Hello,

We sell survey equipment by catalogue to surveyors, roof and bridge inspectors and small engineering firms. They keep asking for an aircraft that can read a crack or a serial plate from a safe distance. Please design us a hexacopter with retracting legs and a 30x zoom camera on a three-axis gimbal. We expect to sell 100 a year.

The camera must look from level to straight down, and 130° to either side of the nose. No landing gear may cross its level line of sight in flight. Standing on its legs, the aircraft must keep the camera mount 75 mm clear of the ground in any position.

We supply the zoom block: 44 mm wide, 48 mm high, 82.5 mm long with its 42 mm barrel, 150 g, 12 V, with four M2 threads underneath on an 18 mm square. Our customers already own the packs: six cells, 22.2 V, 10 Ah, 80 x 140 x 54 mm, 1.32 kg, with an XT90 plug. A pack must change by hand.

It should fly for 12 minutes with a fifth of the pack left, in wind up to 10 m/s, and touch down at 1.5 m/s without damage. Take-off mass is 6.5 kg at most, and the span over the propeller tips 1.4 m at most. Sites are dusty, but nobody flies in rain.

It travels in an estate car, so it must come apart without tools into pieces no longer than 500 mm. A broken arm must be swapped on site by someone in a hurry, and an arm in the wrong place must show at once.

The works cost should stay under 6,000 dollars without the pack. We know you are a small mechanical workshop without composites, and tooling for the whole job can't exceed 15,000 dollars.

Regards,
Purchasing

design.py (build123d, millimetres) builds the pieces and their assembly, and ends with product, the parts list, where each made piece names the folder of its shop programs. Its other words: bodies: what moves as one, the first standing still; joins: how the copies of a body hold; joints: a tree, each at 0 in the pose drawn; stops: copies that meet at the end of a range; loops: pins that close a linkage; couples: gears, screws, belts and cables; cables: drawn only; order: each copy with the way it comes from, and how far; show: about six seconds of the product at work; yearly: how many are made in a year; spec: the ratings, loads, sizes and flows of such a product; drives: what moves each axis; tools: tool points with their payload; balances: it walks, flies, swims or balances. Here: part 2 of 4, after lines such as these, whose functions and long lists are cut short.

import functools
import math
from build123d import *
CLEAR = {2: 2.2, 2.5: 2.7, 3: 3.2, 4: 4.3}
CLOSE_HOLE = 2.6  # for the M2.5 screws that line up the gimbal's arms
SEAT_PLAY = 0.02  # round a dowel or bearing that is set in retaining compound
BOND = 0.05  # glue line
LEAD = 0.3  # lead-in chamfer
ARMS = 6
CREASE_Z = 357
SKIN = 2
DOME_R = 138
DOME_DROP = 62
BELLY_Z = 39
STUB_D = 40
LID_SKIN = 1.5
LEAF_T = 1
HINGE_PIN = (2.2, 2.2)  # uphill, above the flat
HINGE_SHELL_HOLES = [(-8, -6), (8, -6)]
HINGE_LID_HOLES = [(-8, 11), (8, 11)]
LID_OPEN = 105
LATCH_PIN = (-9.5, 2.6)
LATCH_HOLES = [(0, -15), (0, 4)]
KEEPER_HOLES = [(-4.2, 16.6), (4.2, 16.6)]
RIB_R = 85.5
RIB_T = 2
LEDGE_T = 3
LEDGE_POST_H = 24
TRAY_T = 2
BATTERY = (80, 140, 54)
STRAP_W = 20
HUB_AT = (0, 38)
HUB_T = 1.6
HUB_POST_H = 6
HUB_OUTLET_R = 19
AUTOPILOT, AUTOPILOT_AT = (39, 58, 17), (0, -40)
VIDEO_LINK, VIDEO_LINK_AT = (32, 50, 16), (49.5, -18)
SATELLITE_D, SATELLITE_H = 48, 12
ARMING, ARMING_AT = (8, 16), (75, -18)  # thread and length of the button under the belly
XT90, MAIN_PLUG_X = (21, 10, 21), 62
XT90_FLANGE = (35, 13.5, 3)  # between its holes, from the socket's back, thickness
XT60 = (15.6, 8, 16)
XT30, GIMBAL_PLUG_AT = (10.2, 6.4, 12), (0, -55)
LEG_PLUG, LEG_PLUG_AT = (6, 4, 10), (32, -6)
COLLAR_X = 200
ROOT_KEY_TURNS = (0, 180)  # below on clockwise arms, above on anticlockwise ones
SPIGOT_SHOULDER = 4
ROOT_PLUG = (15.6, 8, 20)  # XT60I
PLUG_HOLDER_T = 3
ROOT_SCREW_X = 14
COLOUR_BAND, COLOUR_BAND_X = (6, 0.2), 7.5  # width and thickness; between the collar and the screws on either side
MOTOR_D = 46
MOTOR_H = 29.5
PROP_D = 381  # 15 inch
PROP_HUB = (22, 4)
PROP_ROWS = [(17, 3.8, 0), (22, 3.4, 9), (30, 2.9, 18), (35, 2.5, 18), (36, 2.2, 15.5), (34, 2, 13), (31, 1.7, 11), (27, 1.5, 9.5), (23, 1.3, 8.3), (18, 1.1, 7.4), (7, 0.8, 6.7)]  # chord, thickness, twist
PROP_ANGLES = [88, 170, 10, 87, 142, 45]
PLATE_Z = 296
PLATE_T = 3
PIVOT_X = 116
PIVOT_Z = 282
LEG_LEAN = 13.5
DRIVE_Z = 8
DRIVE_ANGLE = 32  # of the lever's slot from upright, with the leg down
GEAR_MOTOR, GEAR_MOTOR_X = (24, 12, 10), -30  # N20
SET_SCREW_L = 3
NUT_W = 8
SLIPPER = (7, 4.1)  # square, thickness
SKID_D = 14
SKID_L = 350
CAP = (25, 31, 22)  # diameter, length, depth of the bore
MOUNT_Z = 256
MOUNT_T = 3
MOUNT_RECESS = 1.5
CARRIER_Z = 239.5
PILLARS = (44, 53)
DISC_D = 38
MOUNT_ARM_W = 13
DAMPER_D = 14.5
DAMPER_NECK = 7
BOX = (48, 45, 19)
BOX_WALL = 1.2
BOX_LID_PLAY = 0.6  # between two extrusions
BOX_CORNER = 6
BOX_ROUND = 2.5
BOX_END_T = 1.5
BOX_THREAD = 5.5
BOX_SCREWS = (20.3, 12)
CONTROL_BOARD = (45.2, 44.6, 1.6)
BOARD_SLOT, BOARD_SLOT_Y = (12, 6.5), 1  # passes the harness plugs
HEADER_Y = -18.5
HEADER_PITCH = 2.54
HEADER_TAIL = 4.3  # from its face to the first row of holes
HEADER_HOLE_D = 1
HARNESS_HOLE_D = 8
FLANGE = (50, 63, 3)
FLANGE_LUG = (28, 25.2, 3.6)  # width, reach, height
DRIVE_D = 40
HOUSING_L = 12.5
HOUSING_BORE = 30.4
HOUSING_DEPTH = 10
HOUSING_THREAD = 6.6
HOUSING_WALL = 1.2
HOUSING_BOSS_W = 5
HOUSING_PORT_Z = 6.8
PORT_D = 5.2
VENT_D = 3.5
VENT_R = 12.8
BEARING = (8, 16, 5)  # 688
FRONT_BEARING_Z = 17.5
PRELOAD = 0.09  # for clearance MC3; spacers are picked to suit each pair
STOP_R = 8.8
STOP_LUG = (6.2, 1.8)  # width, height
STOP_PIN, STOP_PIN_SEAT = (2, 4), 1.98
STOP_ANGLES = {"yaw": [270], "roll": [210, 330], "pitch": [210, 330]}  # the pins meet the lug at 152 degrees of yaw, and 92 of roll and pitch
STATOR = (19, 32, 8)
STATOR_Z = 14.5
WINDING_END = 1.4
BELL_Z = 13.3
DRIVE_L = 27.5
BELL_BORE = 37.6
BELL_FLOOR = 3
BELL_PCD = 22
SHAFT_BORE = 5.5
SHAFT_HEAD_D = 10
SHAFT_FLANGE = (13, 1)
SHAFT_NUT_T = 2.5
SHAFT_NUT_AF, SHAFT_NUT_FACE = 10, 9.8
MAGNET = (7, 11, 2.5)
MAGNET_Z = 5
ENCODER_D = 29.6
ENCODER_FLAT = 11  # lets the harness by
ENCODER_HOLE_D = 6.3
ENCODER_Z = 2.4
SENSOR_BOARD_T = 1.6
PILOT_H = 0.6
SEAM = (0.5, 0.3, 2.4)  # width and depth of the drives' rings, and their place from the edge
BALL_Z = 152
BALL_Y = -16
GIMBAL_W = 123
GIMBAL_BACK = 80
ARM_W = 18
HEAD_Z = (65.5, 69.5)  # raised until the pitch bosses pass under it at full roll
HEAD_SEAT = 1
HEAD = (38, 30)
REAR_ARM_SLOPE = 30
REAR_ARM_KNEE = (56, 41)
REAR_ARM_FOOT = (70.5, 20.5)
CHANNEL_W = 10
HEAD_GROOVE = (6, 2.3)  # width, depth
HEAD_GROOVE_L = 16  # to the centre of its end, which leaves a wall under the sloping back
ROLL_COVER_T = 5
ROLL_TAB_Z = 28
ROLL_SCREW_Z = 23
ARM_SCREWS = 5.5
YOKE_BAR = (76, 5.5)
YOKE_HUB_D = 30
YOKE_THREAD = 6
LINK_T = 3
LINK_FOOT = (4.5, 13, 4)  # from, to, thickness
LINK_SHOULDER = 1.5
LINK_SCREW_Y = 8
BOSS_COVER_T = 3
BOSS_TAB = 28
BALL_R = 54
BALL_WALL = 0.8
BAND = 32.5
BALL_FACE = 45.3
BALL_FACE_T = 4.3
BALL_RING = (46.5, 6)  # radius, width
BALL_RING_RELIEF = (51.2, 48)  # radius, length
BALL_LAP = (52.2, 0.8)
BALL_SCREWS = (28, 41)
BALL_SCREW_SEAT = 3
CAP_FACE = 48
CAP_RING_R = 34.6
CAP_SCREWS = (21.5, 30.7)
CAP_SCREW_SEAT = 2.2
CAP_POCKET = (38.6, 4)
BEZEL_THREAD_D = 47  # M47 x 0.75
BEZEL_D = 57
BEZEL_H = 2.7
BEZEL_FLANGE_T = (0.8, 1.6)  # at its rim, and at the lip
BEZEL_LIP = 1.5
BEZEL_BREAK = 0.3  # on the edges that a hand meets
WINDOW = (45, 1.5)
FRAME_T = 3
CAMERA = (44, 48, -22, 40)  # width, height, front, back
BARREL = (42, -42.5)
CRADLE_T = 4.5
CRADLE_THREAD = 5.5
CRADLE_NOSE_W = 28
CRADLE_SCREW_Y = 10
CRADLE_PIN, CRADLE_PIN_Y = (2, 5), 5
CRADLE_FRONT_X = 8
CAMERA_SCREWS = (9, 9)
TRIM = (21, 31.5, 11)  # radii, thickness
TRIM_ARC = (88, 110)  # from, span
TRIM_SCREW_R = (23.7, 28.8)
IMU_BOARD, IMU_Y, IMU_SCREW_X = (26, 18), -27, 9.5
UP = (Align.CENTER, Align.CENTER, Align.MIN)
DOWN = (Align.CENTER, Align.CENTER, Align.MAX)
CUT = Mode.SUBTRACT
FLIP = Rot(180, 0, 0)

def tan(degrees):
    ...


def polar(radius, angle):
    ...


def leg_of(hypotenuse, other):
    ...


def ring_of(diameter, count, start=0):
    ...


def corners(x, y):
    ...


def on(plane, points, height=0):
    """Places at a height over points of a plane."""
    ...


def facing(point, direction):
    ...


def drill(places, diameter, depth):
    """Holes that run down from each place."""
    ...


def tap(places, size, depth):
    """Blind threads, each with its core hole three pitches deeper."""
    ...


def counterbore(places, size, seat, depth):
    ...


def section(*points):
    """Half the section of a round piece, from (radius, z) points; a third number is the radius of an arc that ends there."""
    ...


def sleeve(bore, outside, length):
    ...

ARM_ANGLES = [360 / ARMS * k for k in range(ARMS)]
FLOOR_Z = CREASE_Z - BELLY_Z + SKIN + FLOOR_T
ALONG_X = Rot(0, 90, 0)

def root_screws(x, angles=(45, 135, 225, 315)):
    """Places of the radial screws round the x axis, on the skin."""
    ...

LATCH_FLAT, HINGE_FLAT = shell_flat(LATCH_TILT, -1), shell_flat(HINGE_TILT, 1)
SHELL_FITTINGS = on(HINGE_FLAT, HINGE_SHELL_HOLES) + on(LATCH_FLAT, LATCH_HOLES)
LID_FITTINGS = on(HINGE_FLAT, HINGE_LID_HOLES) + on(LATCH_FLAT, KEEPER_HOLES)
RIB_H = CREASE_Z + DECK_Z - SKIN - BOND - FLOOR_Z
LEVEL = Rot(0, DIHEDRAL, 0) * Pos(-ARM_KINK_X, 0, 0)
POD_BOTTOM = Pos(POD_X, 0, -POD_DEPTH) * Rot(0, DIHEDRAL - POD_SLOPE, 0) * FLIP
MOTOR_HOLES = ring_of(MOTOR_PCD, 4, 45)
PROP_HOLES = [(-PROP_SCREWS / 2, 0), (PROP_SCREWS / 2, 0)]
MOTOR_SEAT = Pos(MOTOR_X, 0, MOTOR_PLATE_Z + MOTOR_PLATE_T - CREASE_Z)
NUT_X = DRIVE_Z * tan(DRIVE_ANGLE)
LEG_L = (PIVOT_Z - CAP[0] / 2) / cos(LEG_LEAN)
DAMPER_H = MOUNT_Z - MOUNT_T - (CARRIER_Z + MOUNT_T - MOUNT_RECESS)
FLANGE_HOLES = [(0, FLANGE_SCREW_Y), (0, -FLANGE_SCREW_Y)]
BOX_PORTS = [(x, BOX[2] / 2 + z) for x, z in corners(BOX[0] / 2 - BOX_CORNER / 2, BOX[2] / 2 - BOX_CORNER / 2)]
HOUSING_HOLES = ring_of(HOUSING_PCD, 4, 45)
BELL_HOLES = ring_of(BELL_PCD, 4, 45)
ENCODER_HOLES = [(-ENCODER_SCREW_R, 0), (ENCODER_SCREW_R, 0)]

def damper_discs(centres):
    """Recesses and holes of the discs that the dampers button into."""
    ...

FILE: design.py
def make_upper_damper_plate():
    """Rests on the dampers, and carries the yaw drive and the control box."""
    reach, angle = math.hypot(*PILLARS), math.degrees(math.atan2(PILLARS[1], PILLARS[0]))
    with BuildPart() as plate:
        with BuildSketch():
            RectangleRounded(FLANGE[0], FLANGE[1], 10)
            for turn in (angle, -angle):
                Rectangle(2 * reach, MOUNT_ARM_W, rotation=turn)
            with Locations(*corners(*PILLARS)):
                Circle(DISC_D / 2)
            offset(amount=3)
            offset(amount=-3)
            with Locations(*[p for r in (reach - 24, reach - 34) for p in corners(*polar(r, angle))]):
                Circle(3.5, mode=CUT)
            with Locations(*corners(9, 14)):
                Circle(6, mode=CUT)
        extrude(amount=-MOUNT_T)
        damper_discs(corners(*PILLARS))
        drill(corners(*PILLARS), 9, MOUNT_T)
        drill([(0, 0)], HARNESS_HOLE_D, MOUNT_T)
        drill(corners(*BOX_SCREWS) + FLANGE_HOLES, CLEAR[2.5], MOUNT_T)
    return plate.part


def make_lower_damper_plate():
    """Hangs on two pillars, and carries six dampers."""
    ends = [(0, PILLARS[1]), (0, -PILLARS[1])]
    with BuildPart() as plate:
        with BuildSketch():
            Rectangle(MOUNT_ARM_W, 2 * PILLARS[1])
            with Locations(*ends):
                Circle(DISC_D / 2)
            offset(amount=6)
            offset(amount=-6)
            with GridLocations(0, 16, 1, 4):
                SlotOverall(13, 7, rotation=90, mode=CUT)
        extrude(amount=-MOUNT_T)
        damper_discs(ends)
        drill(ends, CLEAR[3], MOUNT_T)
    return plate.part


BOX_SEAM = BOX[2] - BOX_ROUND
BOX_FLOOR_W = BOX[0] - 2 * BOX_CORNER - 0.6
BOX_INSIDE_W = BOX[0] - 2 * BOX_WALL
STANDING = (Align.CENTER, Align.MIN)


def box_profile():
    """A channel with two corner ports and two slots for the board; its walls are rebated for the lid."""
    width, _, height = BOX
    with BuildSketch() as profile:
        RectangleRounded(width, height, BOX_ROUND, align=STANDING)
        for floor, room in ((BOX_WALL, BOX_FLOOR_W), (BOX_CORNER, BOX_INSIDE_W), (height - BOX_CORNER - BOX_LID_PLAY, BOX_INSIDE_W + BOX_LID_PLAY), (BOX_SEAM, width)):
            with Locations((0, floor)):
                Rectangle(room, height, align=STANDING, mode=CUT)
        with Locations(*[(side * (width / 2 - BOX_WALL), BOX_CORNER + CONTROL_BOARD[2] + 0.8) for side in (1, -1)]):
            Rectangle(2.2, 1.2)
    return profile.sketch


def box_lid_profile():
    """Lies on the channel's walls, with its two corner ports between them."""
    width, _, height = BOX
    with BuildSketch() as profile:
        RectangleRounded(width, height, BOX_ROUND, align=STANDING)
        Rectangle(width, BOX_SEAM, align=STANDING, mode=CUT)
        with Locations((0, height - BOX_CORNER)):
            Rectangle(BOX_INSIDE_W, BOX_CORNER - BOX_WALL, align=STANDING)
        Rectangle(BOX_FLOOR_W, height - BOX_WALL, align=STANDING, mode=CUT)
    return profile.sketch


BOX_LID_HOLES, BOX_END_HOLES = ([facing((x, side * BOX[1] / 2, z), (0, side, 0)) for side in (1, -1) for x, z in ports] for ports in (BOX_PORTS[:2], BOX_PORTS[2:]))
BOX_FOOT_HOLES = [Pos(x, y, 0) * FLIP for x, y in corners(*BOX_SCREWS)]


def make_control_box():
    with BuildPart() as box:
        extrude(Plane.XZ * box_profile(), BOX[1] / 2, both=True)
        tap(BOX_END_HOLES, 2, BOX_THREAD)
        drill(BOX_FOOT_HOLES, 2.5, BOX_CORNER)
        drill([FLIP], HARNESS_HOLE_D, BOX_WALL)
    return box.part


def make_box_lid():
    """Goes on once the harness is plugged in."""
    with BuildPart() as lid:
        extrude(Plane.XZ * box_lid_profile(), BOX[1] / 2, both=True)
        tap(BOX_LID_HOLES, 2, BOX_THREAD)
    return lid.part


def box_end(windows):
    with BuildPart() as end:
        with BuildSketch():
            with Locations((0, BOX[2] / 2)):
                RectangleRounded(BOX[0], BOX[2], BOX_ROUND)
            with Locations(*BOX_PORTS):
                Circle(CLEAR[2] / 2, mode=CUT)
            for x, z, width, height in windows:
                with Locations((x, z)):
                    RectangleRounded(width, height, 0.6, mode=CUT)
        extrude(amount=BOX_END_T)
    return end.part


def make_box_front():
    """Windows for the signal pins, the service socket and the USB socket."""
    return box_end([(0, 12, 26, 9), (-8, 4.5, 12.6, 3.4), (11.5, 4.6, 8.6, 3.4)])


def make_box_rear():
    """Windows for the supply lead and the data and video plug."""
    return box_end([(-9, 10.5, 9, 6), (9, 10, 9, 5)])


HEADER_PINS = [(HEADER_PITCH * (k - 4), HEADER_TAIL + HEADER_PITCH * row) for row in range(3) for k in range(9)]


def make_control_board():
    width, length, thickness = CONTROL_BOARD
    with BuildPart() as board:
        with BuildSketch():
            Rectangle(width, length)
            with Locations((0, BOARD_SLOT_Y)):
                SlotOverall(*BOARD_SLOT, rotation=90, mode=CUT)
        extrude(amount=thickness)
        drill(on(Pos(0, HEADER_Y, thickness), HEADER_PINS), HEADER_HOLE_D, thickness)
    return board.part


# ---------------------------------------------------------------- gimbal drive

TUBE_D = STATOR[0] - 0.04
BEARING_SEAT = BEARING[1] + SEAT_PLAY
LAND_D = BEARING[1] - 1.8
REAR_BEARING_Z = HOUSING_DEPTH
SHOULDER_Z = FRONT_BEARING_Z + BEARING[2]
LAND_Z = REAR_BEARING_Z + BEARING[2]
TUBE_END = SHOULDER_Z + STOP_LUG[1]


def housing_section():
    """A bearing is bonded into each end of the tube, against the land between them."""
    r, bore, seat, tube, (width, depth, place) = DRIVE_D / 2, HOUSING_BORE / 2, BEARING_SEAT / 2, TUBE_D / 2, SEAM
    seam = HOUSING_L - place
    return section((bore + LEAD, 0), (r, 0), (r, seam - width), (r - depth, seam - width), (r - depth, seam), (r, seam), (r, HOUSING_L - LEAD), (r - LEAD, HOUSING_L),
                   (tube + 1, HOUSING_L), (tube + 1, STATOR_Z), (tube, STATOR_Z), (tube, TUBE_END - LEAD), (tube - LEAD, TUBE_END), (seat + LEAD, TUBE_END), (seat, TUBE_END - LEAD),
                   (seat, FRONT_BEARING_Z), (LAND_D / 2, FRONT_BEARING_Z), (LAND_D / 2, LAND_Z), (seat, LAND_Z),
                   (seat, HOUSING_DEPTH + LEAD), (seat + LEAD, HOUSING_DEPTH), (bore, HOUSING_DEPTH), (bore, LEAD))


HOUSING_BACK = on(FLIP, HOUSING_HOLES)
HOUSING_WEB = Pos(0, 0, HOUSING_DEPTH) * FLIP
WEB_VENTS = on(HOUSING_WEB, [polar(VENT_R, angle) for angle in (45, 90, 135, 225, 270, 315)])
HOUSING_PORT = facing((0, DRIVE_D / 2, HOUSING_PORT_Z), (0, 1, 0))


def make_drive_housing():
    """Pocketed between its four screw bosses, which also centre the cover's pilot; the end of its tube is cut back to a stop lug."""
    with BuildPart() as housing:
        revolve(housing_section())
        with BuildSketch():
            Circle(DRIVE_D / 2 - HOUSING_WALL)
            for turn in (45, -45):
                Rectangle(DRIVE_D, HOUSING_BOSS_W, rotation=turn, mode=CUT)
            offset(amount=-2.6)
            offset(amount=2.6)
        extrude(amount=HOUSING_DEPTH, mode=CUT)
        with BuildSketch(Plane.XY.offset(SHOULDER_Z)):
            Circle(DRIVE_D / 2)
            Rectangle(STOP_LUG[0], DRIVE_D, align=STANDING, mode=CUT)
        extrude(amount=STOP_LUG[1], mode=CUT)
        tap(HOUSING_BACK, 2, HOUSING_THREAD)
        drill(on(HOUSING_WEB, ENCODER_HOLES), 2, HOUSING_L - HOUSING_DEPTH)
        drill(WEB_VENTS, VENT_D, HOUSING_L - HOUSING_DEPTH)
        drill([HOUSING_PORT], PORT_D, (DRIVE_D - HOUSING_BORE) / 2 + 1)
    return housing.part


def bell_section():
    r, bore, seat, floor, (width, depth, place) = DRIVE_D / 2, BELL_BORE / 2, SHAFT_HEAD_D / 2, DRIVE_L - BELL_FLOOR, SEAM
    seam = DRIVE_L - place
    return section((bore + LEAD, BELL_Z), (r, BELL_Z), (r, seam), (r - depth, seam), (r - depth, seam + width), (r, seam + width), (r, DRIVE_L - LEAD), (r - LEAD, DRIVE_L),
                   (seat + LEAD, DRIVE_L), (seat, DRIVE_L - LEAD), (seat, floor), (bore, floor), (bore, BELL_Z + LEAD))


STOP_HOLES = on(Pos(0, 0, DRIVE_L), [polar(STOP_R, angle) for angle in STOP_ANGLES["yaw"] + STOP_ANGLES["roll"]])


def make_drive_bell():
    with BuildPart() as bell:
        revolve(bell_section())
        drill(on(Pos(0, 0, DRIVE_L), BELL_HOLES), 2.5, BELL_FLOOR)
        drill(STOP_HOLES, STOP_PIN_SEAT, BELL_FLOOR)
    return bell.part


def shaft_section():
    bore, pilot, seat, head, flange = SHAFT_BORE / 2, MAGNET[0] / 2 - 0.02, BEARING[0] / 2 - 0.004, SHAFT_HEAD_D / 2 + 0.022, SHAFT_FLANGE[0] / 2 - 0.02
    start, end = MAGNET_Z + MAGNET[2], DRIVE_L + SHAFT_FLANGE[1]
    return section((bore, MAGNET_Z + LEAD), (bore + LEAD, MAGNET_Z), (pilot, MAGNET_Z), (pilot, start), (seat - 0.25, start), (seat, start + 0.4), (seat, SHOULDER_Z), (head - LEAD, SHOULDER_Z), (head, SHOULDER_Z + 1),
                   (head, DRIVE_L), (flange, DRIVE_L), (flange, end), (bore + LEAD, end), (bore, end - LEAD))


def make_drive_shaft():
    """Hollow for the harness. It slides through the bearings, and an M8 x 0.75 nut clamps their inner rings on the spacer."""
    with BuildPart() as shaft:
        revolve(shaft_section())
    return shaft.part


SPACER_L = FRONT_BEARING_Z - LAND_Z - PRELOAD


def spacer_section():
    bore, outside = BEARING[0] / 2 + BOND, SHAFT_HEAD_D / 2
    return section((bore, 0), (outside, 0), (outside, SPACER_L), (bore, SPACER_L))


def make_bearing_spacer():
    with BuildPart() as spacer:
        revolve(spacer_section())
    return spacer.part


def make_encoder_board():
    with BuildPart() as board:
        Cylinder(ENCODER_D / 2, SENSOR_BOARD_T, align=UP)
        split(bisect_by=Plane.XZ.offset(-ENCODER_FLAT))
        drill([(0, 0, SENSOR_BOARD_T)], ENCODER_HOLE_D, SENSOR_BOARD_T)
        drill(on(Pos(0, 0, SENSOR_BOARD_T), ENCODER_HOLES), CLEAR[2], SENSOR_BOARD_T)
    return board.part


def housing_seat(thickness, hollow):
    """What a drive housing is screwed to, from z = 0 down: pilot ring, hollow and four sunk screws."""
    Cylinder(HOUSING_BORE / 2 - BOND, PILOT_H, align=UP)
    drill([(0, 0, PILOT_H)], HOUSING_BORE - 3, PILOT_H + hollow)
    counterbore(on(Pos(0, 0, -thickness) * FLIP, HOUSING_HOLES), 2, 2, thickness)


# ---------------------------------------------------------------- gimbal arms

YAW_BACK_Z = BALL_Z + HEAD_Z[1] + DRIVE_L
YAW_FLANGE_T = MOUNT_Z - MOUNT_T - YAW_BACK_Z
ROLL_BACK_Y = GIMBAL_BACK - ROLL_COVER_T
YOKE_Y = ROLL_BACK_Y - DRIVE_L
PITCH_BACK_X = GIMBAL_W / 2 - BOSS_COVER_T
FRAME_X = PITCH_BACK_X - DRIVE_L
PAIR = [-ARM_SCREWS, ARM_SCREWS]
REGISTER_D = SHAFT_FLANGE[0]


def make_yaw_flange():
    """A lug stands round the back of the housing, over its cable port."""
    width, reach, height = FLANGE_LUG
    with BuildPart() as flange:
        with BuildSketch(Plane.XY.offset(-YAW_FLANGE_T)) as outline:
            RectangleRounded(FLANGE[0], 2 * BOX_SCREWS[1] + 8, 4)
            RectangleRounded(12, FLANGE[1], 4)
            RectangleRounded(width, reach, 3, align=STANDING)
            Circle(DRIVE_D / 2 + 1)
            fillet(outline.vertices().filter_by(lambda v: math.hypot(v.X, v.Y) < DRIVE_D / 2 + 2 or math.hypot(abs(v.X) - 6, v.Y - reach) < 0.1), 2.1)
        extrude(amount=FLANGE[2])
        with BuildSketch(Plane.XY.offset(FLANGE[2] - YAW_FLANGE_T)):
            RectangleRounded(width, reach, 3, align=STANDING)
            Circle(DRIVE_D / 2 + 2.2, mode=CUT)
        extrude(amount=height)
        Cylinder(DRIVE_D / 2, YAW_FLANGE_T, align=DOWN)
        housing_seat(YAW_FLANGE_T, YAW_FLANGE_T - 1.5)
        drill([(0, 0)], HARNESS_HOLE_D, YAW_FLANGE_T)
        drill(corners(*BOX_SCREWS), CLEAR[2.5], YAW_FLANGE_T)
        drill(FLANGE_HOLES, 2.5, YAW_FLANGE_T)
    return flange.part


REAR_ARM_START = HEAD[0] / 2 - 1
CHANNEL = Pos(0, REAR_ARM_START, HEAD_Z[1]) * Rot(180 - REAR_ARM_SLOPE, 0, 0) * Pos(0, 0, 1.5)  # its floor; z points out of it
CHANNEL_SPAN = (-5, -54)
REAR_ARM_HOLES = [facing((x, ROLL_BACK_Y, ROLL_SCREW_Z), (0, 1, 0)) for x in PAIR]


def make_rear_arm():
    """Slopes from the yaw bell to the roll drive, with a channel underneath for the harness; the roll cover's tab seats in its rebate."""
    low, high = HEAD_Z
    heel = high - (GIMBAL_BACK - REAR_ARM_START) * tan(REAR_ARM_SLOPE)
    with BuildPart() as arm:
        with BuildSketch(Plane.YZ):
            with BuildLine():
                under = Line((REAR_ARM_START - 1, low), REAR_ARM_KNEE)
                TangentArc(REAR_ARM_KNEE, REAR_ARM_FOOT, tangent=under % 1)
                Polyline(REAR_ARM_FOOT, (ROLL_BACK_Y, REAR_ARM_FOOT[1]), (ROLL_BACK_Y, ROLL_TAB_Z), (GIMBAL_BACK, ROLL_TAB_Z), (GIMBAL_BACK, heel),
                         (REAR_ARM_START, high), (0, high), (0, low), under @ 0)
            make_face()
        extrude(amount=ARM_W / 2, both=True)
        with BuildSketch(Plane.XY.offset(low)):
            Circle(HEAD[0] / 2)
            Rectangle(HEAD[1], HEAD[0], mode=Mode.INTERSECT)
            with Locations((0, HEAD[0] / 2)):
                Rectangle(ARM_W, 5, mode=CUT)
        extrude(amount=high - low)
        underside = Pos(0, 0, low) * FLIP
        drill([underside], REGISTER_D, high - low)
        counterbore(on(underside, BELL_HOLES), 2.5, HEAD_SEAT, high - low)
        with BuildSketch(Plane(underside)):
            with Locations((0, -HEAD_GROOVE_L / 2)):
                SlotCenterToCenter(HEAD_GROOVE_L, HEAD_GROOVE[0], rotation=90)
        extrude(amount=-HEAD_GROOVE[1], mode=CUT)
        with BuildSketch(Plane(CHANNEL)):
            with Locations((0, sum(CHANNEL_SPAN) / 2)):
                SlotCenterToCenter(CHANNEL_SPAN[0] - CHANNEL_SPAN[1], CHANNEL_W, rotation=90)
        extrude(amount=ARM_W, mode=CUT)
        drill(REAR_ARM_HOLES, 2.5, ROLL_BACK_Y - REAR_ARM_KNEE[0])
    return arm.part


def tabbed_disc(reach):
    with BuildSketch() as outline:
        Circle(DRIVE_D / 2)
        Rectangle(ARM_W, reach, align=(Align.CENTER, Align.MIN))
        fillet(outline.vertices().filter_by(lambda v: 1 < v.Y < reach - 1), 8)
    return outline.sketch


def make_roll_cover():
    with BuildPart() as cover:
        extrude(tabbed_disc(ROLL_TAB_Z), -ROLL_COVER_T)
        housing_seat(ROLL_COVER_T, ROLL_COVER_T - 1.2)
        counterbore([Pos(x, ROLL_SCREW_Z, -ROLL_COVER_T) * FLIP for x in PAIR], 2.5, 1.5, ROLL_COVER_T)
    return cover.part


def make_boss_cover():
    """Closes a pitch boss, and ties it to the yoke."""
    outside = Pos(0, 0, -BOSS_COVER_T) * FLIP
    with BuildPart() as cover:
        extrude(tabbed_disc(BOSS_TAB), -BOSS_COVER_T)
        housing_seat(BOSS_COVER_T, 1.2)
        drill([outside], 26, 0.4)
        drill([outside], 11, 0.8)
        drill([(x, LINK_SCREW_Y - BALL_Y) for x in PAIR], CLOSE_HOLE, BOSS_COVER_T)
    return cover.part


YOKE_END_HOLES = [facing((x, y, YOKE_BAR[1] / 2), (x, 0, 0)) for x, y in corners(YOKE_BAR[0] / 2, ARM_SCREWS)]
LINK_HEAD_HOLES = [facing((YOKE_BAR[0] / 2 + LINK_T, YOKE_Y - YOKE_BAR[1] / 2, z), (1, 0, 0)) for z in PAIR]
LINK_FOOT_HOLES = [facing((PITCH_BACK_X, LINK_SCREW_Y, z), (1, 0, 0)) for z in PAIR]


def make_yoke_bar():
    """On the roll bell at z = 0; the groove in its front leads the harness to both sides."""
    length, thickness = YOKE_BAR
    with BuildPart() as bar:
        with BuildSketch() as outline:
            Rectangle(length, ARM_W)
            Circle(YOKE_HUB_D / 2)
            fillet(outline.vertices().filter_by(lambda v: abs(v.X) < YOKE_HUB_D / 2 - 1), 4)
        extrude(amount=thickness)
        front = Plane.XY.offset(thickness)
        with BuildSketch(front):
            SlotOverall(length - 4, 4.4)
            with GridLocations(42, 0, 2, 1):
                RectangleRounded(14, ARM_W - 4, 2.5)
        extrude(amount=-3.5, mode=CUT)
        drill([front], REGISTER_D, thickness)
        counterbore(on(front, BELL_HOLES), 2.5, 2.5, thickness)
        tap(YOKE_END_HOLES, 2.5, YOKE_THREAD)
    return bar.part


BAR_FRONT_Y, TAB_END_Y = YOKE_Y - YOKE_BAR[1], BALL_Y + BOSS_TAB


def make_yoke_link():
    """One shoulder seats on the bar's front and one on the end of the boss cover's tab, which sets the pitch axis square."""
    x0, x1, (start, end, thickness), bend, lip = YOKE_BAR[0] / 2, PITCH_BACK_X, LINK_FOOT, BAR_FRONT_Y - 2, LINK_SHOULDER
    with BuildPart() as link:
        with BuildSketch() as plan:
            Polygon((x0, YOKE_Y), (x0, BAR_FRONT_Y), (x0 - lip, BAR_FRONT_Y), (x0 - lip, bend + 0.5), (x1 - thickness, end), (x1 - thickness, start), (x1, start),
                    (x1, TAB_END_Y), (x1 + lip, TAB_END_Y), (x1 + lip, TAB_END_Y + lip), (x1 - 2 * lip, TAB_END_Y + 3.5 * lip), (x0 + LINK_T, bend), (x0 + LINK_T, YOKE_Y), align=None)
            fillet(plan.vertices().filter_by(lambda v: min(abs(v.Y - end), abs(v.Y - bend)) < 0.1), 3.5)
        extrude(amount=ARM_W / 2, both=True)
        drill(LINK_HEAD_HOLES, CLOSE_HOLE, LINK_T + 1.5)
        drill(LINK_FOOT_HOLES, 2.5, thickness + 1.5)
    return link.part


# ---------------------------------------------------------------- ball

INNER_R = BALL_R - BALL_WALL
CRADLE_Z = -CAMERA[1] / 2
CRADLE_SCREW_Z = CRADLE_Z - CRADLE_T / 2
CRADLE_W = 2 * (FRAME_X - FRAME_T)
CRADLE_FRONT = BALL_FACE_T - BALL_FACE
FRONT_HOLES = [(-CRADLE_FRONT_X, CRADLE_SCREW_Z), (CRADLE_FRONT_X, CRADLE_SCREW_Z)]
IMU_HOLES = [(-IMU_SCREW_X, 0), (IMU_SCREW_X, 0)]
BALL_FLAT_R = 14


def ball_front_section():
    (radius, width), (lap, deep), bore, back = BALL_RING, BALL_LAP, BEZEL_THREAD_D / 2, -CRADLE_FRONT
    return section((radius, deep), (lap, deep), (lap, 0), (BALL_R, 0), (leg_of(BALL_R, BALL_FACE), BALL_FACE, -BALL_R), (bore, BALL_FACE), (bore, back),
                   (leg_of(INNER_R, back), back), (leg_of(INNER_R, width), width, INNER_R), (radius, width))


BALL_THREADS = on(FLIP, corners(*BALL_SCREWS))


def relieve_ring():
    """Takes a half ball's ring away between its screws."""
    with BuildSketch() as relief:
        Circle(BALL_RING_RELIEF[0])
        Rectangle(BALL_RING_RELIEF[1], 2 * BALL_R, mode=Mode.INTERSECT)
        fillet(relief.vertices(), 3.2)
    extrude(relief.sketch, BALL_RING[1] + 1, both=True, mode=CUT)


def make_ball_front():
    with BuildPart() as half:
        revolve(ball_front_section())
        Box(2 * BAND, 3 * BALL_R, 3 * BALL_R, mode=Mode.INTERSECT)
        relieve_ring()
        drill(BALL_THREADS, 2, BALL_RING[1])
        counterbore(on(Pos(0, 0, BALL_FACE), FRONT_HOLES), 2, 2.1, BALL_FACE_T)
    return half.part


def ball_rear_section():
    (radius, width), (lap, deep), floor = BALL_RING, BALL_LAP, leg_of(INNER_R, BALL_FLAT_R)
    return section((radius, -deep), (lap - BOND, -deep), (lap - BOND, 0), (BALL_R, 0), (0, BALL_R, -BALL_R), (0, floor), (BALL_FLAT_R, floor), (leg_of(INNER_R, width), width, INNER_R), (radius, width))


def make_ball_rear():
    with BuildPart() as half:
        revolve(ball_rear_section())
        Box(2 * BAND, 3 * BALL_R, 3 * BALL_R, mode=Mode.INTERSECT)
        relieve_ring()
        counterbore(on(Pos(0, 0, BAND), corners(*BALL_SCREWS)), 2, BAND - BALL_SCREW_SEAT, BALL_R)
    return half.part


def side_cap_section():
    bore, inside = DRIVE_D / 2 + 0.5, CAP_FACE - BALL_WALL
    return section((CAP_RING_R, BAND), (leg_of(BALL_R, BAND) - LEAD, BAND), (leg_of(BALL_R, BAND) - LEAD, leg_of(BALL_R, leg_of(BALL_R, BAND) - LEAD)),
                   (leg_of(BALL_R, CAP_FACE), CAP_FACE, -BALL_R), (bore, CAP_FACE), (bore, inside), (leg_of(INNER_R, inside), inside), (CAP_RING_R, leg_of(INNER_R, CAP_RING_R), INNER_R))


def make_side_cap():
    with BuildPart() as cap:
        revolve(side_cap_section())
        with BuildSketch(Plane.XY.offset(BAND)):
            Circle(CAP_POCKET[0])
            with Locations(*corners(*CAP_SCREWS)):
                Circle(5, mode=CUT)
            offset(amount=-3.2)
            offset(amount=3.2)
        extrude(amount=CAP_POCKET[1], mode=CUT)
        counterbore(on(Pos(0, 0, CAP_FACE), corners(*CAP_SCREWS)), 2, CAP_FACE - BAND - CAP_SCREW_SEAT, BALL_R)
    return cap.part


BEZEL_RELIEF = (BEZEL_THREAD_D - 1.2, 1.3)
BEZEL_DEPTH = 5.2


def bezel_section():
    thread, neck, flange, glass, clear = BEZEL_THREAD_D / 2, BEZEL_RELIEF[0] / 2, BEZEL_D / 2, WINDOW[0] / 2 + BOND, WINDOW[0] / 2 - 0.8
    (rim, root), lip, edge, seat = BEZEL_FLANGE_T, glass + BEZEL_LIP, BEZEL_BREAK, BEZEL_H - WINDOW[1] - LEAD
    return section((clear, -BEZEL_DEPTH), (thread - 0.5, -BEZEL_DEPTH), (thread, 0.5 - BEZEL_DEPTH), (thread, -BEZEL_RELIEF[1]), (neck, -BEZEL_RELIEF[1]), (neck, 0), (flange, 0),
                   (flange, rim - edge), (flange - edge, rim), (lip, root), (lip, BEZEL_H - edge), (lip - edge, BEZEL_H), (glass + edge, BEZEL_H), (glass, BEZEL_H - edge),
                   (glass, seat), (clear, seat))


def make_bezel():
    with BuildPart() as bezel:
        revolve(bezel_section())
    return bezel.part


SPOKE_ANGLE = math.degrees(math.atan2(CAP_SCREWS[1], CAP_SCREWS[0]))
TRIM_HOLES = [polar(radius, 180 - SPOKE_ANGLE) for radius in TRIM_SCREW_R]
FRAME_PINS = [(-CRADLE_PIN_Y, CRADLE_SCREW_Z), (CRADLE_PIN_Y, CRADLE_SCREW_Z)]


def make_side_frame():
    """On a pitch bell at z = 0; four posts carry the side cap, and the lower bar is dowelled to the cradle."""
    reach, angle = math.hypot(*CAP_SCREWS), SPOKE_ANGLE
    with BuildPart() as frame:
        with BuildSketch():
            Circle(BELL_PCD / 2 + 3.5)
            for turn in (angle, -angle):
                SlotCenterToCenter(2 * reach, 6, rotation=turn)
            with Locations((0, CRADLE_SCREW_Z)):
                Rectangle(-2 * CRADLE_SCREW_Z / tan(angle), 6)
            offset(amount=2.2)
            offset(amount=-2.2)
        extrude(amount=-FRAME_T)
        with Locations(*corners(*CAP_SCREWS)):
            Cylinder(2.5, BAND - FRAME_X, align=UP)
        drill(on(Pos(0, 0, BAND - FRAME_X), corners(*CAP_SCREWS)), 2, BALL_R)
        drill([(0, 0)], REGISTER_D, FRAME_T)
        drill(BELL_HOLES, CLEAR[2.5], FRAME_T)
        drill([(-CRADLE_SCREW_Y, CRADLE_SCREW_Z), (CRADLE_SCREW_Y, CRADLE_SCREW_Z), *TRIM_HOLES], CLEAR[2], FRAME_T)
        drill(FRAME_PINS, CRADLE_PIN[0] + SEAT_PLAY, FRAME_T)
    return frame.part


CRADLE_HOLES = [facing((x, y, -CRADLE_T / 2), (x, 0, 0)) for x, y in corners(CRADLE_W / 2, CRADLE_SCREW_Y)]
CRADLE_HOLES += [facing((x, CRADLE_FRONT, -CRADLE_T / 2), (0, -1, 0)) for x, _ in FRONT_HOLES]
CRADLE_PIN_HOLES = [facing((x, y, -CRADLE_T / 2), (x, 0, 0)) for x, y in corners(CRADLE_W / 2, CRADLE_PIN_Y)]


def make_cradle():
    """The camera slides in its slots until the ball balances."""
    with BuildPart() as cradle:
        with BuildSketch() as outline:
            Rectangle(CRADLE_W, 2 * CRADLE_SCREW_Y + 7)
            Rectangle(CRADLE_NOSE_W, -CRADLE_FRONT, align=(Align.CENTER, Align.MAX))
            fillet(outline.vertices().filter_by(lambda v: abs(v.X) < CRADLE_NOSE_W / 2 + 1 and v.Y > CRADLE_FRONT + 1), 4)
            with Locations(*corners(*CAMERA_SCREWS)):
                SlotCenterToCenter(4, CLEAR[2], rotation=90, mode=CUT)
            with Locations((0, -13)):
                RectangleRounded(11, 44, 3, mode=CUT)
            with GridLocations(40, 0, 2, 1):
                RectangleRounded(11, 13, 3, mode=CUT)
        extrude(amount=-CRADLE_T)
        drill([(x, IMU_Y) for x, _ in IMU_HOLES], 2, CRADLE_T)
        tap(CRADLE_HOLES, 2, CRADLE_THREAD)
        drill(CRADLE_PIN_HOLES, CRADLE_PIN[0] + SEAT_PLAY, CRADLE_PIN[1])
    return cradle.part


def make_trim_weight():
    """Behind and above the idler: it balances the pitch motor in roll, and lens and cradle in pitch."""
    inside, outside, thickness = TRIM
    with BuildPart() as weight:
        with BuildSketch(Plane.XZ.rotated((0, 0, TRIM_ARC[0]))):
            with Locations((inside, 0)):
                Rectangle(outside - inside, thickness, align=(Align.MIN, Align.MIN))
        revolve(axis=Axis.Z, revolution_arc=TRIM_ARC[1])
        tap([Pos(x, y, 0) * FLIP for x, y in TRIM_HOLES], 2, 4)
    return weight.part


def make_inertial_board():
    with BuildPart() as board:
        Box(*IMU_BOARD, SENSOR_BOARD_T, align=UP)
        drill(on(Pos(0, 0, SENSOR_BOARD_T), IMU_HOLES), CLEAR[2], SENSOR_BOARD_T)
    return board.part


# ---------------------------------------------------------------- bought parts

def hexagon(across, height, z=0, mode=Mode.ADD):
    with BuildSketch(Plane.XY.offset(z)) as flats:
        RegularPolygon(across / 2, 6, major_radius=False)
    extrude(flats.sketch, height, mode=mode)


@functools.cache
def make_cap_screw(size, length, head=3.8, key=1.5):
    """ISO 4762 M2"""
    with BuildPart() as screw:
        Cylinder(head / 2, size, align=UP)
        Cylinder(size / 2, length, align=DOWN)
        hexagon(key, size / 2, size / 2, CUT)
    return screw.part


@functools.cache
def make_button_screw(size, length):
    """ISO 7380, and ISO 7045 in M2 and M4"""
    head, height, key = {2: (4, 1.6, 1.3), 2.5: (4.7, 1.4, 1.5), 3: (5.7, 1.65, 2), 4: (8, 3.1, 2.5)}[size]
    with BuildPart() as screw:
        revolve(section((0, -length), (size / 2, -length), (size / 2, 0), (head / 2, 0), (head / 2, 0.25), (0.65 * key, height, -head / 2), (0, height)))
        hexagon(key, height, height / 3, CUT)
    return screw.part


def make_nut(size, across, height, collar=0):
    with BuildPart() as nut:
        hexagon(across, height)
        if collar:
            Cylinder(across / 2 - 0.2, collar, align=UP)
        Cylinder(size / 2, max(height, collar), align=UP, mode=CUT)
    return nut.part


def make_shaft_nut():
    """Its corners are chamfered at 30 degrees, so that it bears on a bearing's inner ring alone."""
    face, rise = SHAFT_NUT_FACE / 2, tan(30)
    with BuildPart() as nut:
        add(make_nut(BEARING[0], SHAFT_NUT_AF, SHAFT_NUT_T))
        revolve(section((0, 0), (face, 0), (face + 1, rise), (face + 1, SHAFT_NUT_T - rise), (face, SHAFT_NUT_T), (0, SHAFT_NUT_T)), mode=Mode.INTERSECT)
    return nut.part


def make_standoff(length, stud=0, depth=8):
    with BuildPart() as standoff:
        hexagon(5.5, length)
        drill([(0, 0, length)], 3, depth if stud else length)
        if stud:
            Cylinder(1.5, stud, align=DOWN)
    return standoff.part


def make_wing_nut():
    """DIN 315 M4"""
    with BuildPart() as nut:
        Cone(4, 3.2, 5.2, align=UP)
        with BuildSketch(Plane.XZ):
            for side in (1, -1):
                Polygon((2.4 * side, 1.8), (3.6 * side, 1.8), (9 * side, 5.6), (5 * side, 9), (2.4 * side, 5.2), align=None)
                with Locations((7.2 * side, 7.6)):
                    Circle(2.8)
        extrude(amount=0.8, both=True)
        drill([(0, 0, 5.2)], 4, 5.2)
    return nut.part


def make_dowel(diameter, length):
    with BuildPart() as pin:
        Cylinder(diameter / 2, length, align=UP)
        chamfer(pin.edges().filter_by(GeomType.CIRCLE), diameter / 10)
    return pin.part


def make_set_screw():
    with BuildPart() as screw:
        Cylinder(1, SET_SCREW_L, align=DOWN)
        hexagon(0.9, 0.8, -0.8, CUT)
    return screw.part


def make_o_ring(bore, cord):
    with BuildPart() as ring:
        Torus((bore + cord) / 2, cord / 2)
    return ring.part


def make_grommet(hole, grip, wall):
    bore, neck, lip = hole / 2 - wall, hole / 2, hole / 2 + 1.25 * wall
    with BuildPart() as grommet:
        revolve(section((bore, wall), (bore, -grip - wall), (lip, -grip - wall), (lip, -grip), (neck, -grip), (neck, 0), (lip, 0), (lip, wall)))
    return grommet.part


def make_harness_bush():
    with BuildPart() as bush:
        revolve(section((3.25, -0.8), (5, -0.8), (5, 0), (HARNESS_HOLE_D / 2 + 0.15, 0), (HARNESS_HOLE_D / 2 + 0.15, 1.3), (3.9, 1.5), (3.9, 6.2), (3.25, 6.2)))
    return bush.part


def make_colour_band():
    """Film over the top of a stub or of an arm's cuff, which runs along x."""
    (width, thickness), inside = COLOUR_BAND, STUB_D / 2 + BOND
    with BuildPart() as band:
        with BuildSketch(Plane.YZ):
            Circle(inside + thickness)
            Circle(inside, mode=CUT)
            with Locations((0, 3)):
                Rectangle(2 * STUB_D, STUB_D, align=STANDING, mode=Mode.INTERSECT)
        extrude(amount=width / 2, both=True)
    return band.part


def make_module(length, width, height):
    """A cased electronic unit."""
    with BuildPart() as case:
        with BuildSketch():
            RectangleRounded(length, width, min(length, width) / 10)
        extrude(amount=height)
        chamfer(case.edges().group_by(Axis.Z)[-1], min(0.6, height / 15))
    return case.part


def make_autopilot():
    with BuildPart() as case:
        add(make_module(*AUTOPILOT))
        with Locations((0, -AUTOPILOT[1] / 2, AUTOPILOT[2] / 2), (0, AUTOPILOT[1] / 2, AUTOPILOT[2] / 2)):
            with GridLocations(17, 0, 2, 1):
                Box(14, 4, 8, mode=CUT)
    return case.part


def make_video_link():
    """With its fan grille and four sunk screws."""
    with BuildPart() as case:
        add(make_module(*VIDEO_LINK))
        with BuildSketch(Plane.XY.offset(VIDEO_LINK[2])):
            with Locations((0, 10)):
                with GridLocations(2.6, 9, 6, 2):
                    Rectangle(1.4, 8)
                Circle(8.4, mode=Mode.INTERSECT)
            with GridLocations(VIDEO_LINK[0] - 6, VIDEO_LINK[1] - 6, 2, 2):
                Circle(1.8)
                Circle(1.5, mode=CUT)
                RegularPolygon(0.75, 6)
        extrude(amount=-1, mode=CUT)
    return case.part


def make_satellite_receiver():
    """Its back follows the dome, to which it is stuck."""
    r = DOME_R - LID_SKIN - BOND
    with BuildPart() as puck:
        revolve(section((0, -SATELLITE_H), (SATELLITE_D / 2, -SATELLITE_H), (SATELLITE_D / 2, leg_of(r, SATELLITE_D / 2) - r), (0, 0, -r)))
    return puck.part


def make_battery():
    with BuildPart() as pack:
        Box(*BATTERY, align=UP)
        fillet(pack.edges().filter_by(Axis.Z) + pack.edges().group_by(Axis.Z)[-1], 3)
    return pack.part


def make_strap():
    with BuildPart() as strap:
        with BuildSketch(Plane.XZ):
            with Locations((0, (BATTERY[2] - TRAY_T) / 2)):
                RectangleRounded(BATTERY[0] + 2, BATTERY[2] + TRAY_T + 2, 1)
                Rectangle(BATTERY[0], BATTERY[2] + TRAY_T, mode=CUT)
        extrude(amount=STRAP_W / 2, both=True)
    return strap.part


def keyed(width, height):
    """The outline of an XT plug, across x."""
    with BuildSketch(Plane.YZ) as outline:
        Rectangle(width, height)
        chamfer(outline.vertices().group_by(Axis.X)[-1], height / 3)
    return outline.sketch


def make_power_socket(width, height, length):
    with BuildPart() as socket:
        extrude(keyed(width, height), length)
        extrude(Pos(length / 2, 0, 0) * keyed(width - 1.6, height - 1.6), length / 2, mode=CUT)
    return socket.part

def make_main_socket():
    """With a flange for two M3 screws."""
    span, place, thickness = XT90_FLANGE
    with BuildPart() as socket:
        add(make_power_socket(*XT90))
        with BuildSketch(Plane.YZ.offset(place)):
            SlotCenterToCenter(span, XT90[1])
            Rectangle(XT90[0] - 1.6, XT90[1] - 1.6, mode=CUT)
            with GridLocations(span, 0, 2, 1):
                Circle(CLEAR[3] / 2, mode=CUT)
        extrude(amount=thickness)
    return socket.part


def make_power_plug(width, height, length, grip=None):
    with BuildPart() as plug:
        extrude(keyed(width, height), grip or length / 2)
        extrude(keyed(width - 1.58, height - 1.58), -length / 2)
    return plug.part


def make_arming_switch():
    """A panel button whose plunger is its lamp; the flange bears at z = 0."""
    r, length = ARMING[0] / 2, ARMING[1]
    with BuildPart() as button:
        revolve(section((0, -length), (r, -length), (r, 0), (r + 1.5, 0), (r + 1.5, 1), (2, 1), (2, 4.5), (1.5, 5), (0, 5)))
    return button.part


def make_signal_header():
    """Three rows of nine pins that point to -y; their tails bend down through the board."""
    with BuildPart() as header:
        Box(9 * HEADER_PITCH, HEADER_PITCH, 3 * HEADER_PITCH, align=(Align.CENTER, Align.MIN, Align.MIN))
        for x, y in HEADER_PINS:
            z = y - HEADER_TAIL + HEADER_PITCH / 2
            with Locations((x, y + 0.32, z + 0.32)):
                Box(0.64, y + 5.32, 0.64, align=(Align.CENTER, Align.MAX, Align.MAX))
                Box(0.64, 0.64, z + 3.32, align=(Align.CENTER, Align.MAX, Align.MAX))
    return header.part


def hinge_leaf(holes, way, knuckles):
    up, high = HINGE_PIN
    with BuildPart() as leaf:
        with Locations((0, up + way * 8, 0)):
            Box(24, 11.4, LEAF_T, align=UP)
        for x, width in knuckles:
            with Locations((x, up + way * 2, 0)):
                Box(width, 4, LEAF_T, align=UP)
            with Locations((x, up, high)):
                Cylinder(2, width, rotation=(0, 90, 0))
        drill(on(Pos(0, 0, LEAF_T), holes), CLEAR[2], LEAF_T)
    return leaf.part


def make_hinge_leaf():
    """With the pin, and two lugs that the open lid leans on."""
    up, high = HINGE_PIN
    knuckles = [(-9.5, 11), (9.5, 11)]
    with BuildPart() as leaf:
        add(hinge_leaf(HINGE_SHELL_HOLES, -1, knuckles))
        with Locations((0, up, high)):
            Cylinder(0.75, 30, rotation=(0, 90, 0))
        with Locations(*[Pos(side * 13.6, up, high) * Rot(LID_OPEN, 0, 0) * Pos(0, 5, -high) for side in (1, -1)]):
            Box(2.8, 10, 2, align=UP)
    return leaf.part


def make_hinge_flap():
    with BuildPart() as flap:
        add(hinge_leaf(HINGE_LID_HOLES, 1, [(0, 7.8)]))
        with Locations((0, *HINGE_PIN)):
            Cylinder(0.78, 24, rotation=(0, 90, 0), mode=CUT)
    return flap.part


def make_latch_base():
    up, high = LATCH_PIN
    with BuildPart() as base:
        with BuildSketch():
            with Locations((0, (LATCH_HOLES[0][1] + LATCH_HOLES[1][1]) / 2)):
                SlotCenterToCenter(LATCH_HOLES[1][1] - LATCH_HOLES[0][1], 5.4, rotation=90)
        extrude(amount=LEAF_T)
        with Locations((0, up, 0)):
            Box(5.4, 2.4, high, align=UP)
        with Locations((0, up, high)):
            Cylinder(1.2, 5.4, rotation=(0, 90, 0))
            Cylinder(0.6, 7.4, rotation=(0, 90, 0))
        drill(on(Pos(0, 0, LEAF_T), LATCH_HOLES), CLEAR[2], LEAF_T)
    return base.part


KEEPER_HOOK = 11.4


def make_latch_lever():
    """Lever and wire bail, which hooks over the keeper."""
    up, high = LATCH_PIN
    with BuildPart() as lever:
        with Locations((0, up + 4.5, 1.3)):
            Box(7.4, 12, 3.8, align=UP)
            Box(5.6, 12, 3, align=UP, mode=CUT)
        with Locations((0, up - 1.5, 4.3)):
            Box(5.6, 3, 1, align=UP, mode=CUT)
        with BuildSketch(Plane.XY.offset(high - 0.6)):
            with Locations((0, (KEEPER_HOOK + 1.2 - 3) / 2)):
                RectangleRounded(9.4, KEEPER_HOOK + 1.2 + 3, 1.5)
            with Locations((0, (KEEPER_HOOK - 4) / 2)):
                Rectangle(7, KEEPER_HOOK + 4, mode=CUT)
        extrude(amount=1.2)
        with Locations((0, up, high)):
            Cylinder(0.62, 7.4, rotation=(0, 90, 0), mode=CUT)
    return lever.part


def make_latch_keeper():
    with BuildPart() as keeper:
        with BuildSketch():
            with Locations((0, KEEPER_HOLES[0][1])):
                SlotCenterToCenter(2 * KEEPER_HOLES[1][0], 4.6)
            with Locations((0, KEEPER_HOOK + 2)):
                Rectangle(6, 6.8)
        extrude(amount=LEAF_T)
        with Locations((0, KEEPER_HOOK - 0.7, 0)):
            Box(6, 1.4, 4.2, align=UP)
        drill(on(Pos(0, 0, LEAF_T), KEEPER_HOLES), CLEAR[2], LEAF_T)
    return keeper.part


def make_motor_stator():
    """Base, bearing tube and wound stator of a 4110 outrunner."""
    with BuildPart() as stator:
        revolve(section((2, 0), (17, 0), (17, 5), (7, 5), (7, 10), (13, 10), (13, 20), (7, 20), (7, 22), (2, 22)))
        with Locations((0, 0, 15)):
            with PolarLocations(16, 12):
                Box(8, 5.4, 13)
        drill([Pos(x, y, 0) * FLIP for x, y in MOTOR_HOLES], 3, 5)
    return stator.part


def make_motor_rotor():
    """Spoked bell with its magnets, shaft and propeller face."""
    r = MOTOR_D / 2
    with BuildPart() as rotor:
        revolve(section((0, 1), (1.98, 1), (1.98, 22.05), (10, 22.05), (10, 23.5), (r - 2.4, 23), (r - 2.4, 7.5), (r, 7.5), (r, 24), (r - 2, 26), (10, 27), (10, MOTOR_H),
                        (2, MOTOR_H), (2, MOTOR_H + PROP_HUB[1]), (0, MOTOR_H + PROP_HUB[1])))
        drill(on(Pos(0, 0, MOTOR_H), ring_of(31, 6, 30)), 9, 8)
        drill(on(Pos(0, 0, MOTOR_H), PROP_HOLES), 3, 6)
    return rotor.part


def propeller():
    """Turns anticlockwise, seen from above."""
    root = PROP_HUB[0] / 2 - 3
    step = (PROP_D / 2 - root) / (len(PROP_ROWS) - 1)
    with BuildPart() as blade:
        for k, (chord, thickness, twist) in enumerate(PROP_ROWS):
            with BuildSketch(Plane.YZ.offset(root + k * step)):
                place = Pos(0, PROP_HUB[1] / 2) * Rot(0, 0, twist) * Pos((PROP_ROWS[0][0] - chord) / 8, 0)
                camber = min(k, 2) * chord / 80
                nose, back, tail, face = ((place * Pos(u, v)).position for u, v in ((chord / 2, 0), (0, camber + thickness / 2), (-chord / 2, 0), (0, camber - thickness / 2)))
                with BuildLine():
                    Spline(nose, back, tail)
                    Spline(tail, face, nose)
                make_face()
        loft()
    with BuildPart() as prop:
        Cylinder(PROP_HUB[0] / 2, PROP_HUB[1], align=UP)
        with PolarLocations(0, 2):
            add(blade.part)
        top = Pos(0, 0, PROP_HUB[1])
        drill([top], 4.05, PROP_HUB[1])
        drill(on(top, PROP_HOLES), CLEAR[3], PROP_HUB[1])
    return prop.part


def make_propeller_ccw():
    return propeller()


def make_propeller_cw():
    with BuildPart() as prop:
        add(mirror(propeller(), Plane.XZ, mode=Mode.PRIVATE))
    return prop.part


def make_gear_motor():
    length, width, height = GEAR_MOTOR
    with BuildPart() as motor:
        Box(height, width, 9, align=DOWN)
        with BuildSketch():
            Circle(width / 2)
            Rectangle(height, width, mode=Mode.INTERSECT)
        extrude(amount=-length)
        Cylinder(2, 0.7, align=UP)
        drill([(0, 0, 0.7)], 3.04, 4)
    return motor.part


def make_gear_motor_shaft():
    with BuildPart() as shaft:
        with Locations((0, 0, -3.25)):
            Cylinder(1.5, 13.25, align=UP)
        with Locations((-1.5, 0, 2)):
            Box(1, 3, 8, align=UP, mode=CUT)
    return shaft.part


def make_skid_cap():
    diameter, length, depth = CAP
    with BuildPart() as cap:
        Cylinder(diameter / 2, length, align=UP)
        fillet(cap.edges().filter_by(GeomType.CIRCLE), 4)
        drill([FLIP], SKID_D - 0.4, depth)
    return cap.part


def make_damper():
    neck, foot, lip, web, inside = DAMPER_NECK / 2, DAMPER_NECK / 2 + 1.2, DAMPER_NECK / 2 + 2, MOUNT_T - MOUNT_RECESS, 1.8
    bulge = DAMPER_D / 2 - foot
    radius = (bulge**2 + DAMPER_H**2 / 4) / (2 * bulge)
    with BuildPart() as ball:
        revolve(section((inside, -2 * web), (lip - 0.6, -2 * web), (lip, -web), (neck, -web), (neck, 0), (foot, 0), (foot, DAMPER_H, -radius), (neck, DAMPER_H), (neck, DAMPER_H + web),
                        (lip, DAMPER_H + web), (lip - 0.6, DAMPER_H + 2 * web), (inside, DAMPER_H + 2 * web), (inside, DAMPER_H - 1), (inside, 1, radius - 2.5)))
    return ball.part


def make_gimbal_stator():
    bore, outside, stack = STATOR
    with BuildPart() as stator:
        add(sleeve(bore, bore + 4, stack))
        with Locations((0, 0, stack / 2)):
            with PolarLocations(bore / 2 + 3.7, 12):
                Box(4.2, 5, stack + 2 * WINDING_END)
            with PolarLocations(outside / 2 - 0.8, 12):
                Box(0.9, 6.6, stack)
    return stator.part


def make_magnet_ring():
    return sleeve(STATOR[1] + 0.8, BELL_BORE - BOND, DRIVE_L - BELL_FLOOR - STATOR_Z + 0.5)


def make_camera():
    width, height, front, back = CAMERA
    with BuildPart() as camera:
        with BuildSketch(Plane.XZ.offset(-back)):
            RectangleRounded(width, height, 3)
        extrude(amount=back - front)
        with BuildSketch(Plane.XZ.offset(-front)):
            Circle(BARREL[0] / 2)
        extrude(amount=front - BARREL[1])
        drill([facing((0, BARREL[1], 0), (0, -1, 0))], BARREL[0] - 2, 8)
        drill([Pos(x, y, -height / 2) * FLIP for x, y in corners(*CAMERA_SCREWS)], 2, 5)
    return camera.part


def make_camera_lens():
    """Stepped baffles round the front element."""
    r = BARREL[0] / 2 - 1
    steps = [p for k in range(4) for p in ((r - 3 * k - 2, -1.2 * k), (r - 3 * k - 3, -1.2 * k - 1.2))]
    with BuildPart() as lens:
        revolve(section((0, -8), (r, -8), (r, 0), *steps, (0, -2.5, -16)))
    return lens.part


def make_window():
    with BuildPart() as glass:
        Cylinder(WINDOW[0] / 2, WINDOW[1], align=UP)
    return glass.part


# ---------------------------------------------------------------- places

def each(frames, *places):
    return [frame * place for frame in frames for place in places]


def at_height(points, z, turn=Rot()):
    return [Pos(x, y, z) * turn for x, y in points]


def along(z):
    return Pos(0, 0, z)


BODY = along(CREASE_Z)
UNDERSIDE_Z = CREASE_Z - BELLY_Z
HINGE, LATCH = BODY * HINGE_FLAT.location, BODY * LATCH_FLAT.location
FITTING_SCREWS = each([BODY], *[place * along(LEAF_T) for place in SHELL_FITTINGS + LID_FITTINGS])
FITTING_NUTS = each([BODY], *[place * along(-wall) * FLIP for places, wall in ((SHELL_FITTINGS, SKIN), (LID_FITTINGS, LID_SKIN)) for place in places])
RIBS = [Rot(0, 0, angle + 180 / ARMS - 90) * Pos(0, RIB_R + RIB_T / 2, FLOOR_Z) * Rot(90, 0, 0) for angle in ARM_ANGLES]
LEDGE_Z = FLOOR_Z + LEDGE_POST_H + LEDGE_T
TRAY_Z = LEDGE_Z + TRAY_T
HUB_Z = FLOOR_Z + HUB_POST_H
OUTLETS = [Pos(*HUB_AT, HUB_Z + HUB_T + XT60[1] / 2) * Rot(0, 0, angle) * Pos(HUB_OUTLET_R, 0, 0) for angle in ARM_ANGLES]
SOCKET_FLANGE_Z = LEDGE_Z + LEDGE_POST_H
MAIN_SOCKET = Pos(MAIN_PLUG_X, 0, SOCKET_FLANGE_Z - XT90_FLANGE[1]) * ALONG_X.inverse()  # upright, with a finger's room all round its plug
ARMING_BUTTON = Pos(*ARMING_AT, UNDERSIDE_Z) * FLIP
ANTENNA_RIBS, PAD_RIBS = (6, 3, 4, 1), (2, 5)  # the video link's two antennas, then the receiver's, each pair on both sides of the pack
ANTENNAS = [RIBS[k - 1] * Pos(0, RIB_H / 2, RIB_T) for k in ANTENNA_RIBS]
BATTERY_PADS = [RIBS[k - 1] * Pos(0, TRAY_Z - FLOOR_Z + 16, RIB_T) for k in PAD_RIBS]
GIMBAL_SOCKET = Pos(*GIMBAL_PLUG_AT, PLATE_Z + PLATE_T + XT30[1] / 2) * Rot(0, 0, 180)
LEG_SOCKETS = [Pos(side * LEG_PLUG_AT[0], LEG_PLUG_AT[1], PLATE_Z + PLATE_T + LEG_PLUG[1] / 2) * Rot(0, 0, 90 - 90 * side) for side in (1, -1)]
SATELLITE = along(CREASE_Z - DOME_DROP + DOME_R - LID_SKIN - BOND)

COLLARS = [Rot(0, 0, angle) * Pos(COLLAR_X, 0, CREASE_Z) for angle in ARM_ANGLES]
ROOTS = [collar * ALONG_X * Rot(0, 0, ROOT_KEY_TURNS[k % 2]) for k, collar in enumerate(COLLARS)]
ROOT_PLUG_END = SPIGOT_SHOULDER + PLUG_HOLDER_T
ROOT_SOCKET_END = ROOT_PLUG_END - 1.5 * ROOT_PLUG[2]
ROOT_SOCKETS = each(COLLARS, Pos(ROOT_SOCKET_END, 0, 0))
ARM_FRAMES = each(COLLARS, LEVEL.inverse())
COVERS = each(ARM_FRAMES, POD_BOTTOM)
MOTORS = each(COLLARS, MOTOR_SEAT)
ROTORS = [motor * Rot(0, 0, park - angle) for motor, park, angle in zip(MOTORS, PROP_ANGLES, ARM_ANGLES)]
PROPS = each(ROTORS, along(MOTOR_H))
STUB_SCREWS = each(each(COLLARS, *root_screws(-ROOT_SCREW_X)), along(BOND))
CUFF_SCREWS = each(COLLARS, *root_screws(ROOT_SCREW_X))

RETRACTS = [Rot(0, 0, turn) * Pos(PIVOT_X, 0, PIVOT_Z) for turn in (0, 180)]
LEGS = each(RETRACTS, Rot(0, -LEG_LEAN, 0))
GEAR_MOTORS = each(RETRACTS, Pos(GEAR_MOTOR_X, 0, DRIVE_Z) * ALONG_X)
DRIVE_NUTS = each(RETRACTS, Pos(NUT_X, 0, DRIVE_Z))
FORWARD, BACKWARD = Rot(90, 0, 0), Rot(-90, 0, 0)
SLIPPERS = each(DRIVE_NUTS, *[Rot(0, DRIVE_ANGLE, 0) * side * along((NUT_W + SLIPPER[1]) / 2 + BOND) for side in (FORWARD, BACKWARD)])
TO_RIGHT, TO_LEFT = (Plane((0, 0, 0), x_dir=(0, side, 0), z_dir=(side, 0, 0)).location for side in (1, -1))
TEES = each(LEGS, along(-LEG_L) * TO_RIGHT)
SKIDS = [Pos(tee.position) for tee in TEES]
CAP_Y = SKID_L / 2 - CAP[2]

CARRIER_FLOOR = CARRIER_Z + MOUNT_T - MOUNT_RECESS
BOX_ENDS = [along(MOUNT_Z) * Rot(0, 0, turn) * Pos(0, -BOX[1] / 2, 0) * FORWARD for turn in (0, 180)]
BALL = Pos(0, BALL_Y, BALL_Z)
YAW = along(YAW_BACK_Z) * Rot(0, 180, 0)
ROLL = Pos(0, ROLL_BACK_Y, BALL_Z) * FORWARD
PITCH_DRIVE, IDLER = (BALL * Pos(side * PITCH_BACK_X, 0, 0) * Rot(0, -90 * side, 0) for side in (1, -1))
DRIVES = [YAW, ROLL, PITCH_DRIVE]
BOSSES = DRIVES + [IDLER]
BEARINGS = each(DRIVES, along(FRONT_BEARING_Z)) + each([IDLER] + DRIVES, along(REAR_BEARING_Z))  # the idler's shaft floats in its one bearing
INNER_RINGS = BEARINGS[:4] + each(BEARINGS[4:], along(PRELOAD))
STOP_PINS = [(k, angle) for k, angles in enumerate(STOP_ANGLES.values(), 1) for angle in angles]
ENCODER_SPACER_L = HOUSING_DEPTH - ENCODER_Z - SENSOR_BOARD_T
LINKS = [along(BALL_Z), along(BALL_Z) * Rot(0, 180, 0)]
SIDES = each([BALL], TO_RIGHT, TO_LEFT)
FRAMES = each(SIDES, along(FRAME_X))
CRADLE_UNDER = BALL * along(CRADLE_Z - CRADLE_T) * Rot(0, 180, 0)
IMU_SPACER_L = 2
IMU = CRADLE_UNDER * Pos(0, IMU_Y, IMU_SPACER_L)

HOUSING_SCREWS = [p for boss, t in zip(BOSSES, (YAW_FLANGE_T, ROLL_COVER_T)) for p in on(boss * along(2 - t) * FLIP, HOUSING_HOLES)]
BOSS_SCREWS = [p for boss in BOSSES[2:] for p in on(boss * along(2 - BOSS_COVER_T) * FLIP, HOUSING_HOLES)]
BELL_SCREWS = [p for boss, t in zip(BOSSES, (HEAD_Z[1] - HEAD_Z[0] - HEAD_SEAT, YOKE_BAR[1] - 2.5, FRAME_T, FRAME_T)) for p in on(boss, BELL_HOLES, DRIVE_L + t)]

if __name__ == "__main__":
    stub_screw, cuff_screw, short_screw = make_button_screw(2.5, 4), make_button_screw(2.5, 5), make_button_screw(2.5, 6)
    m2x6, m3x6, m3x8 = make_cap_screw(2, 6), make_button_screw(3, 6), make_button_screw(3, 8)
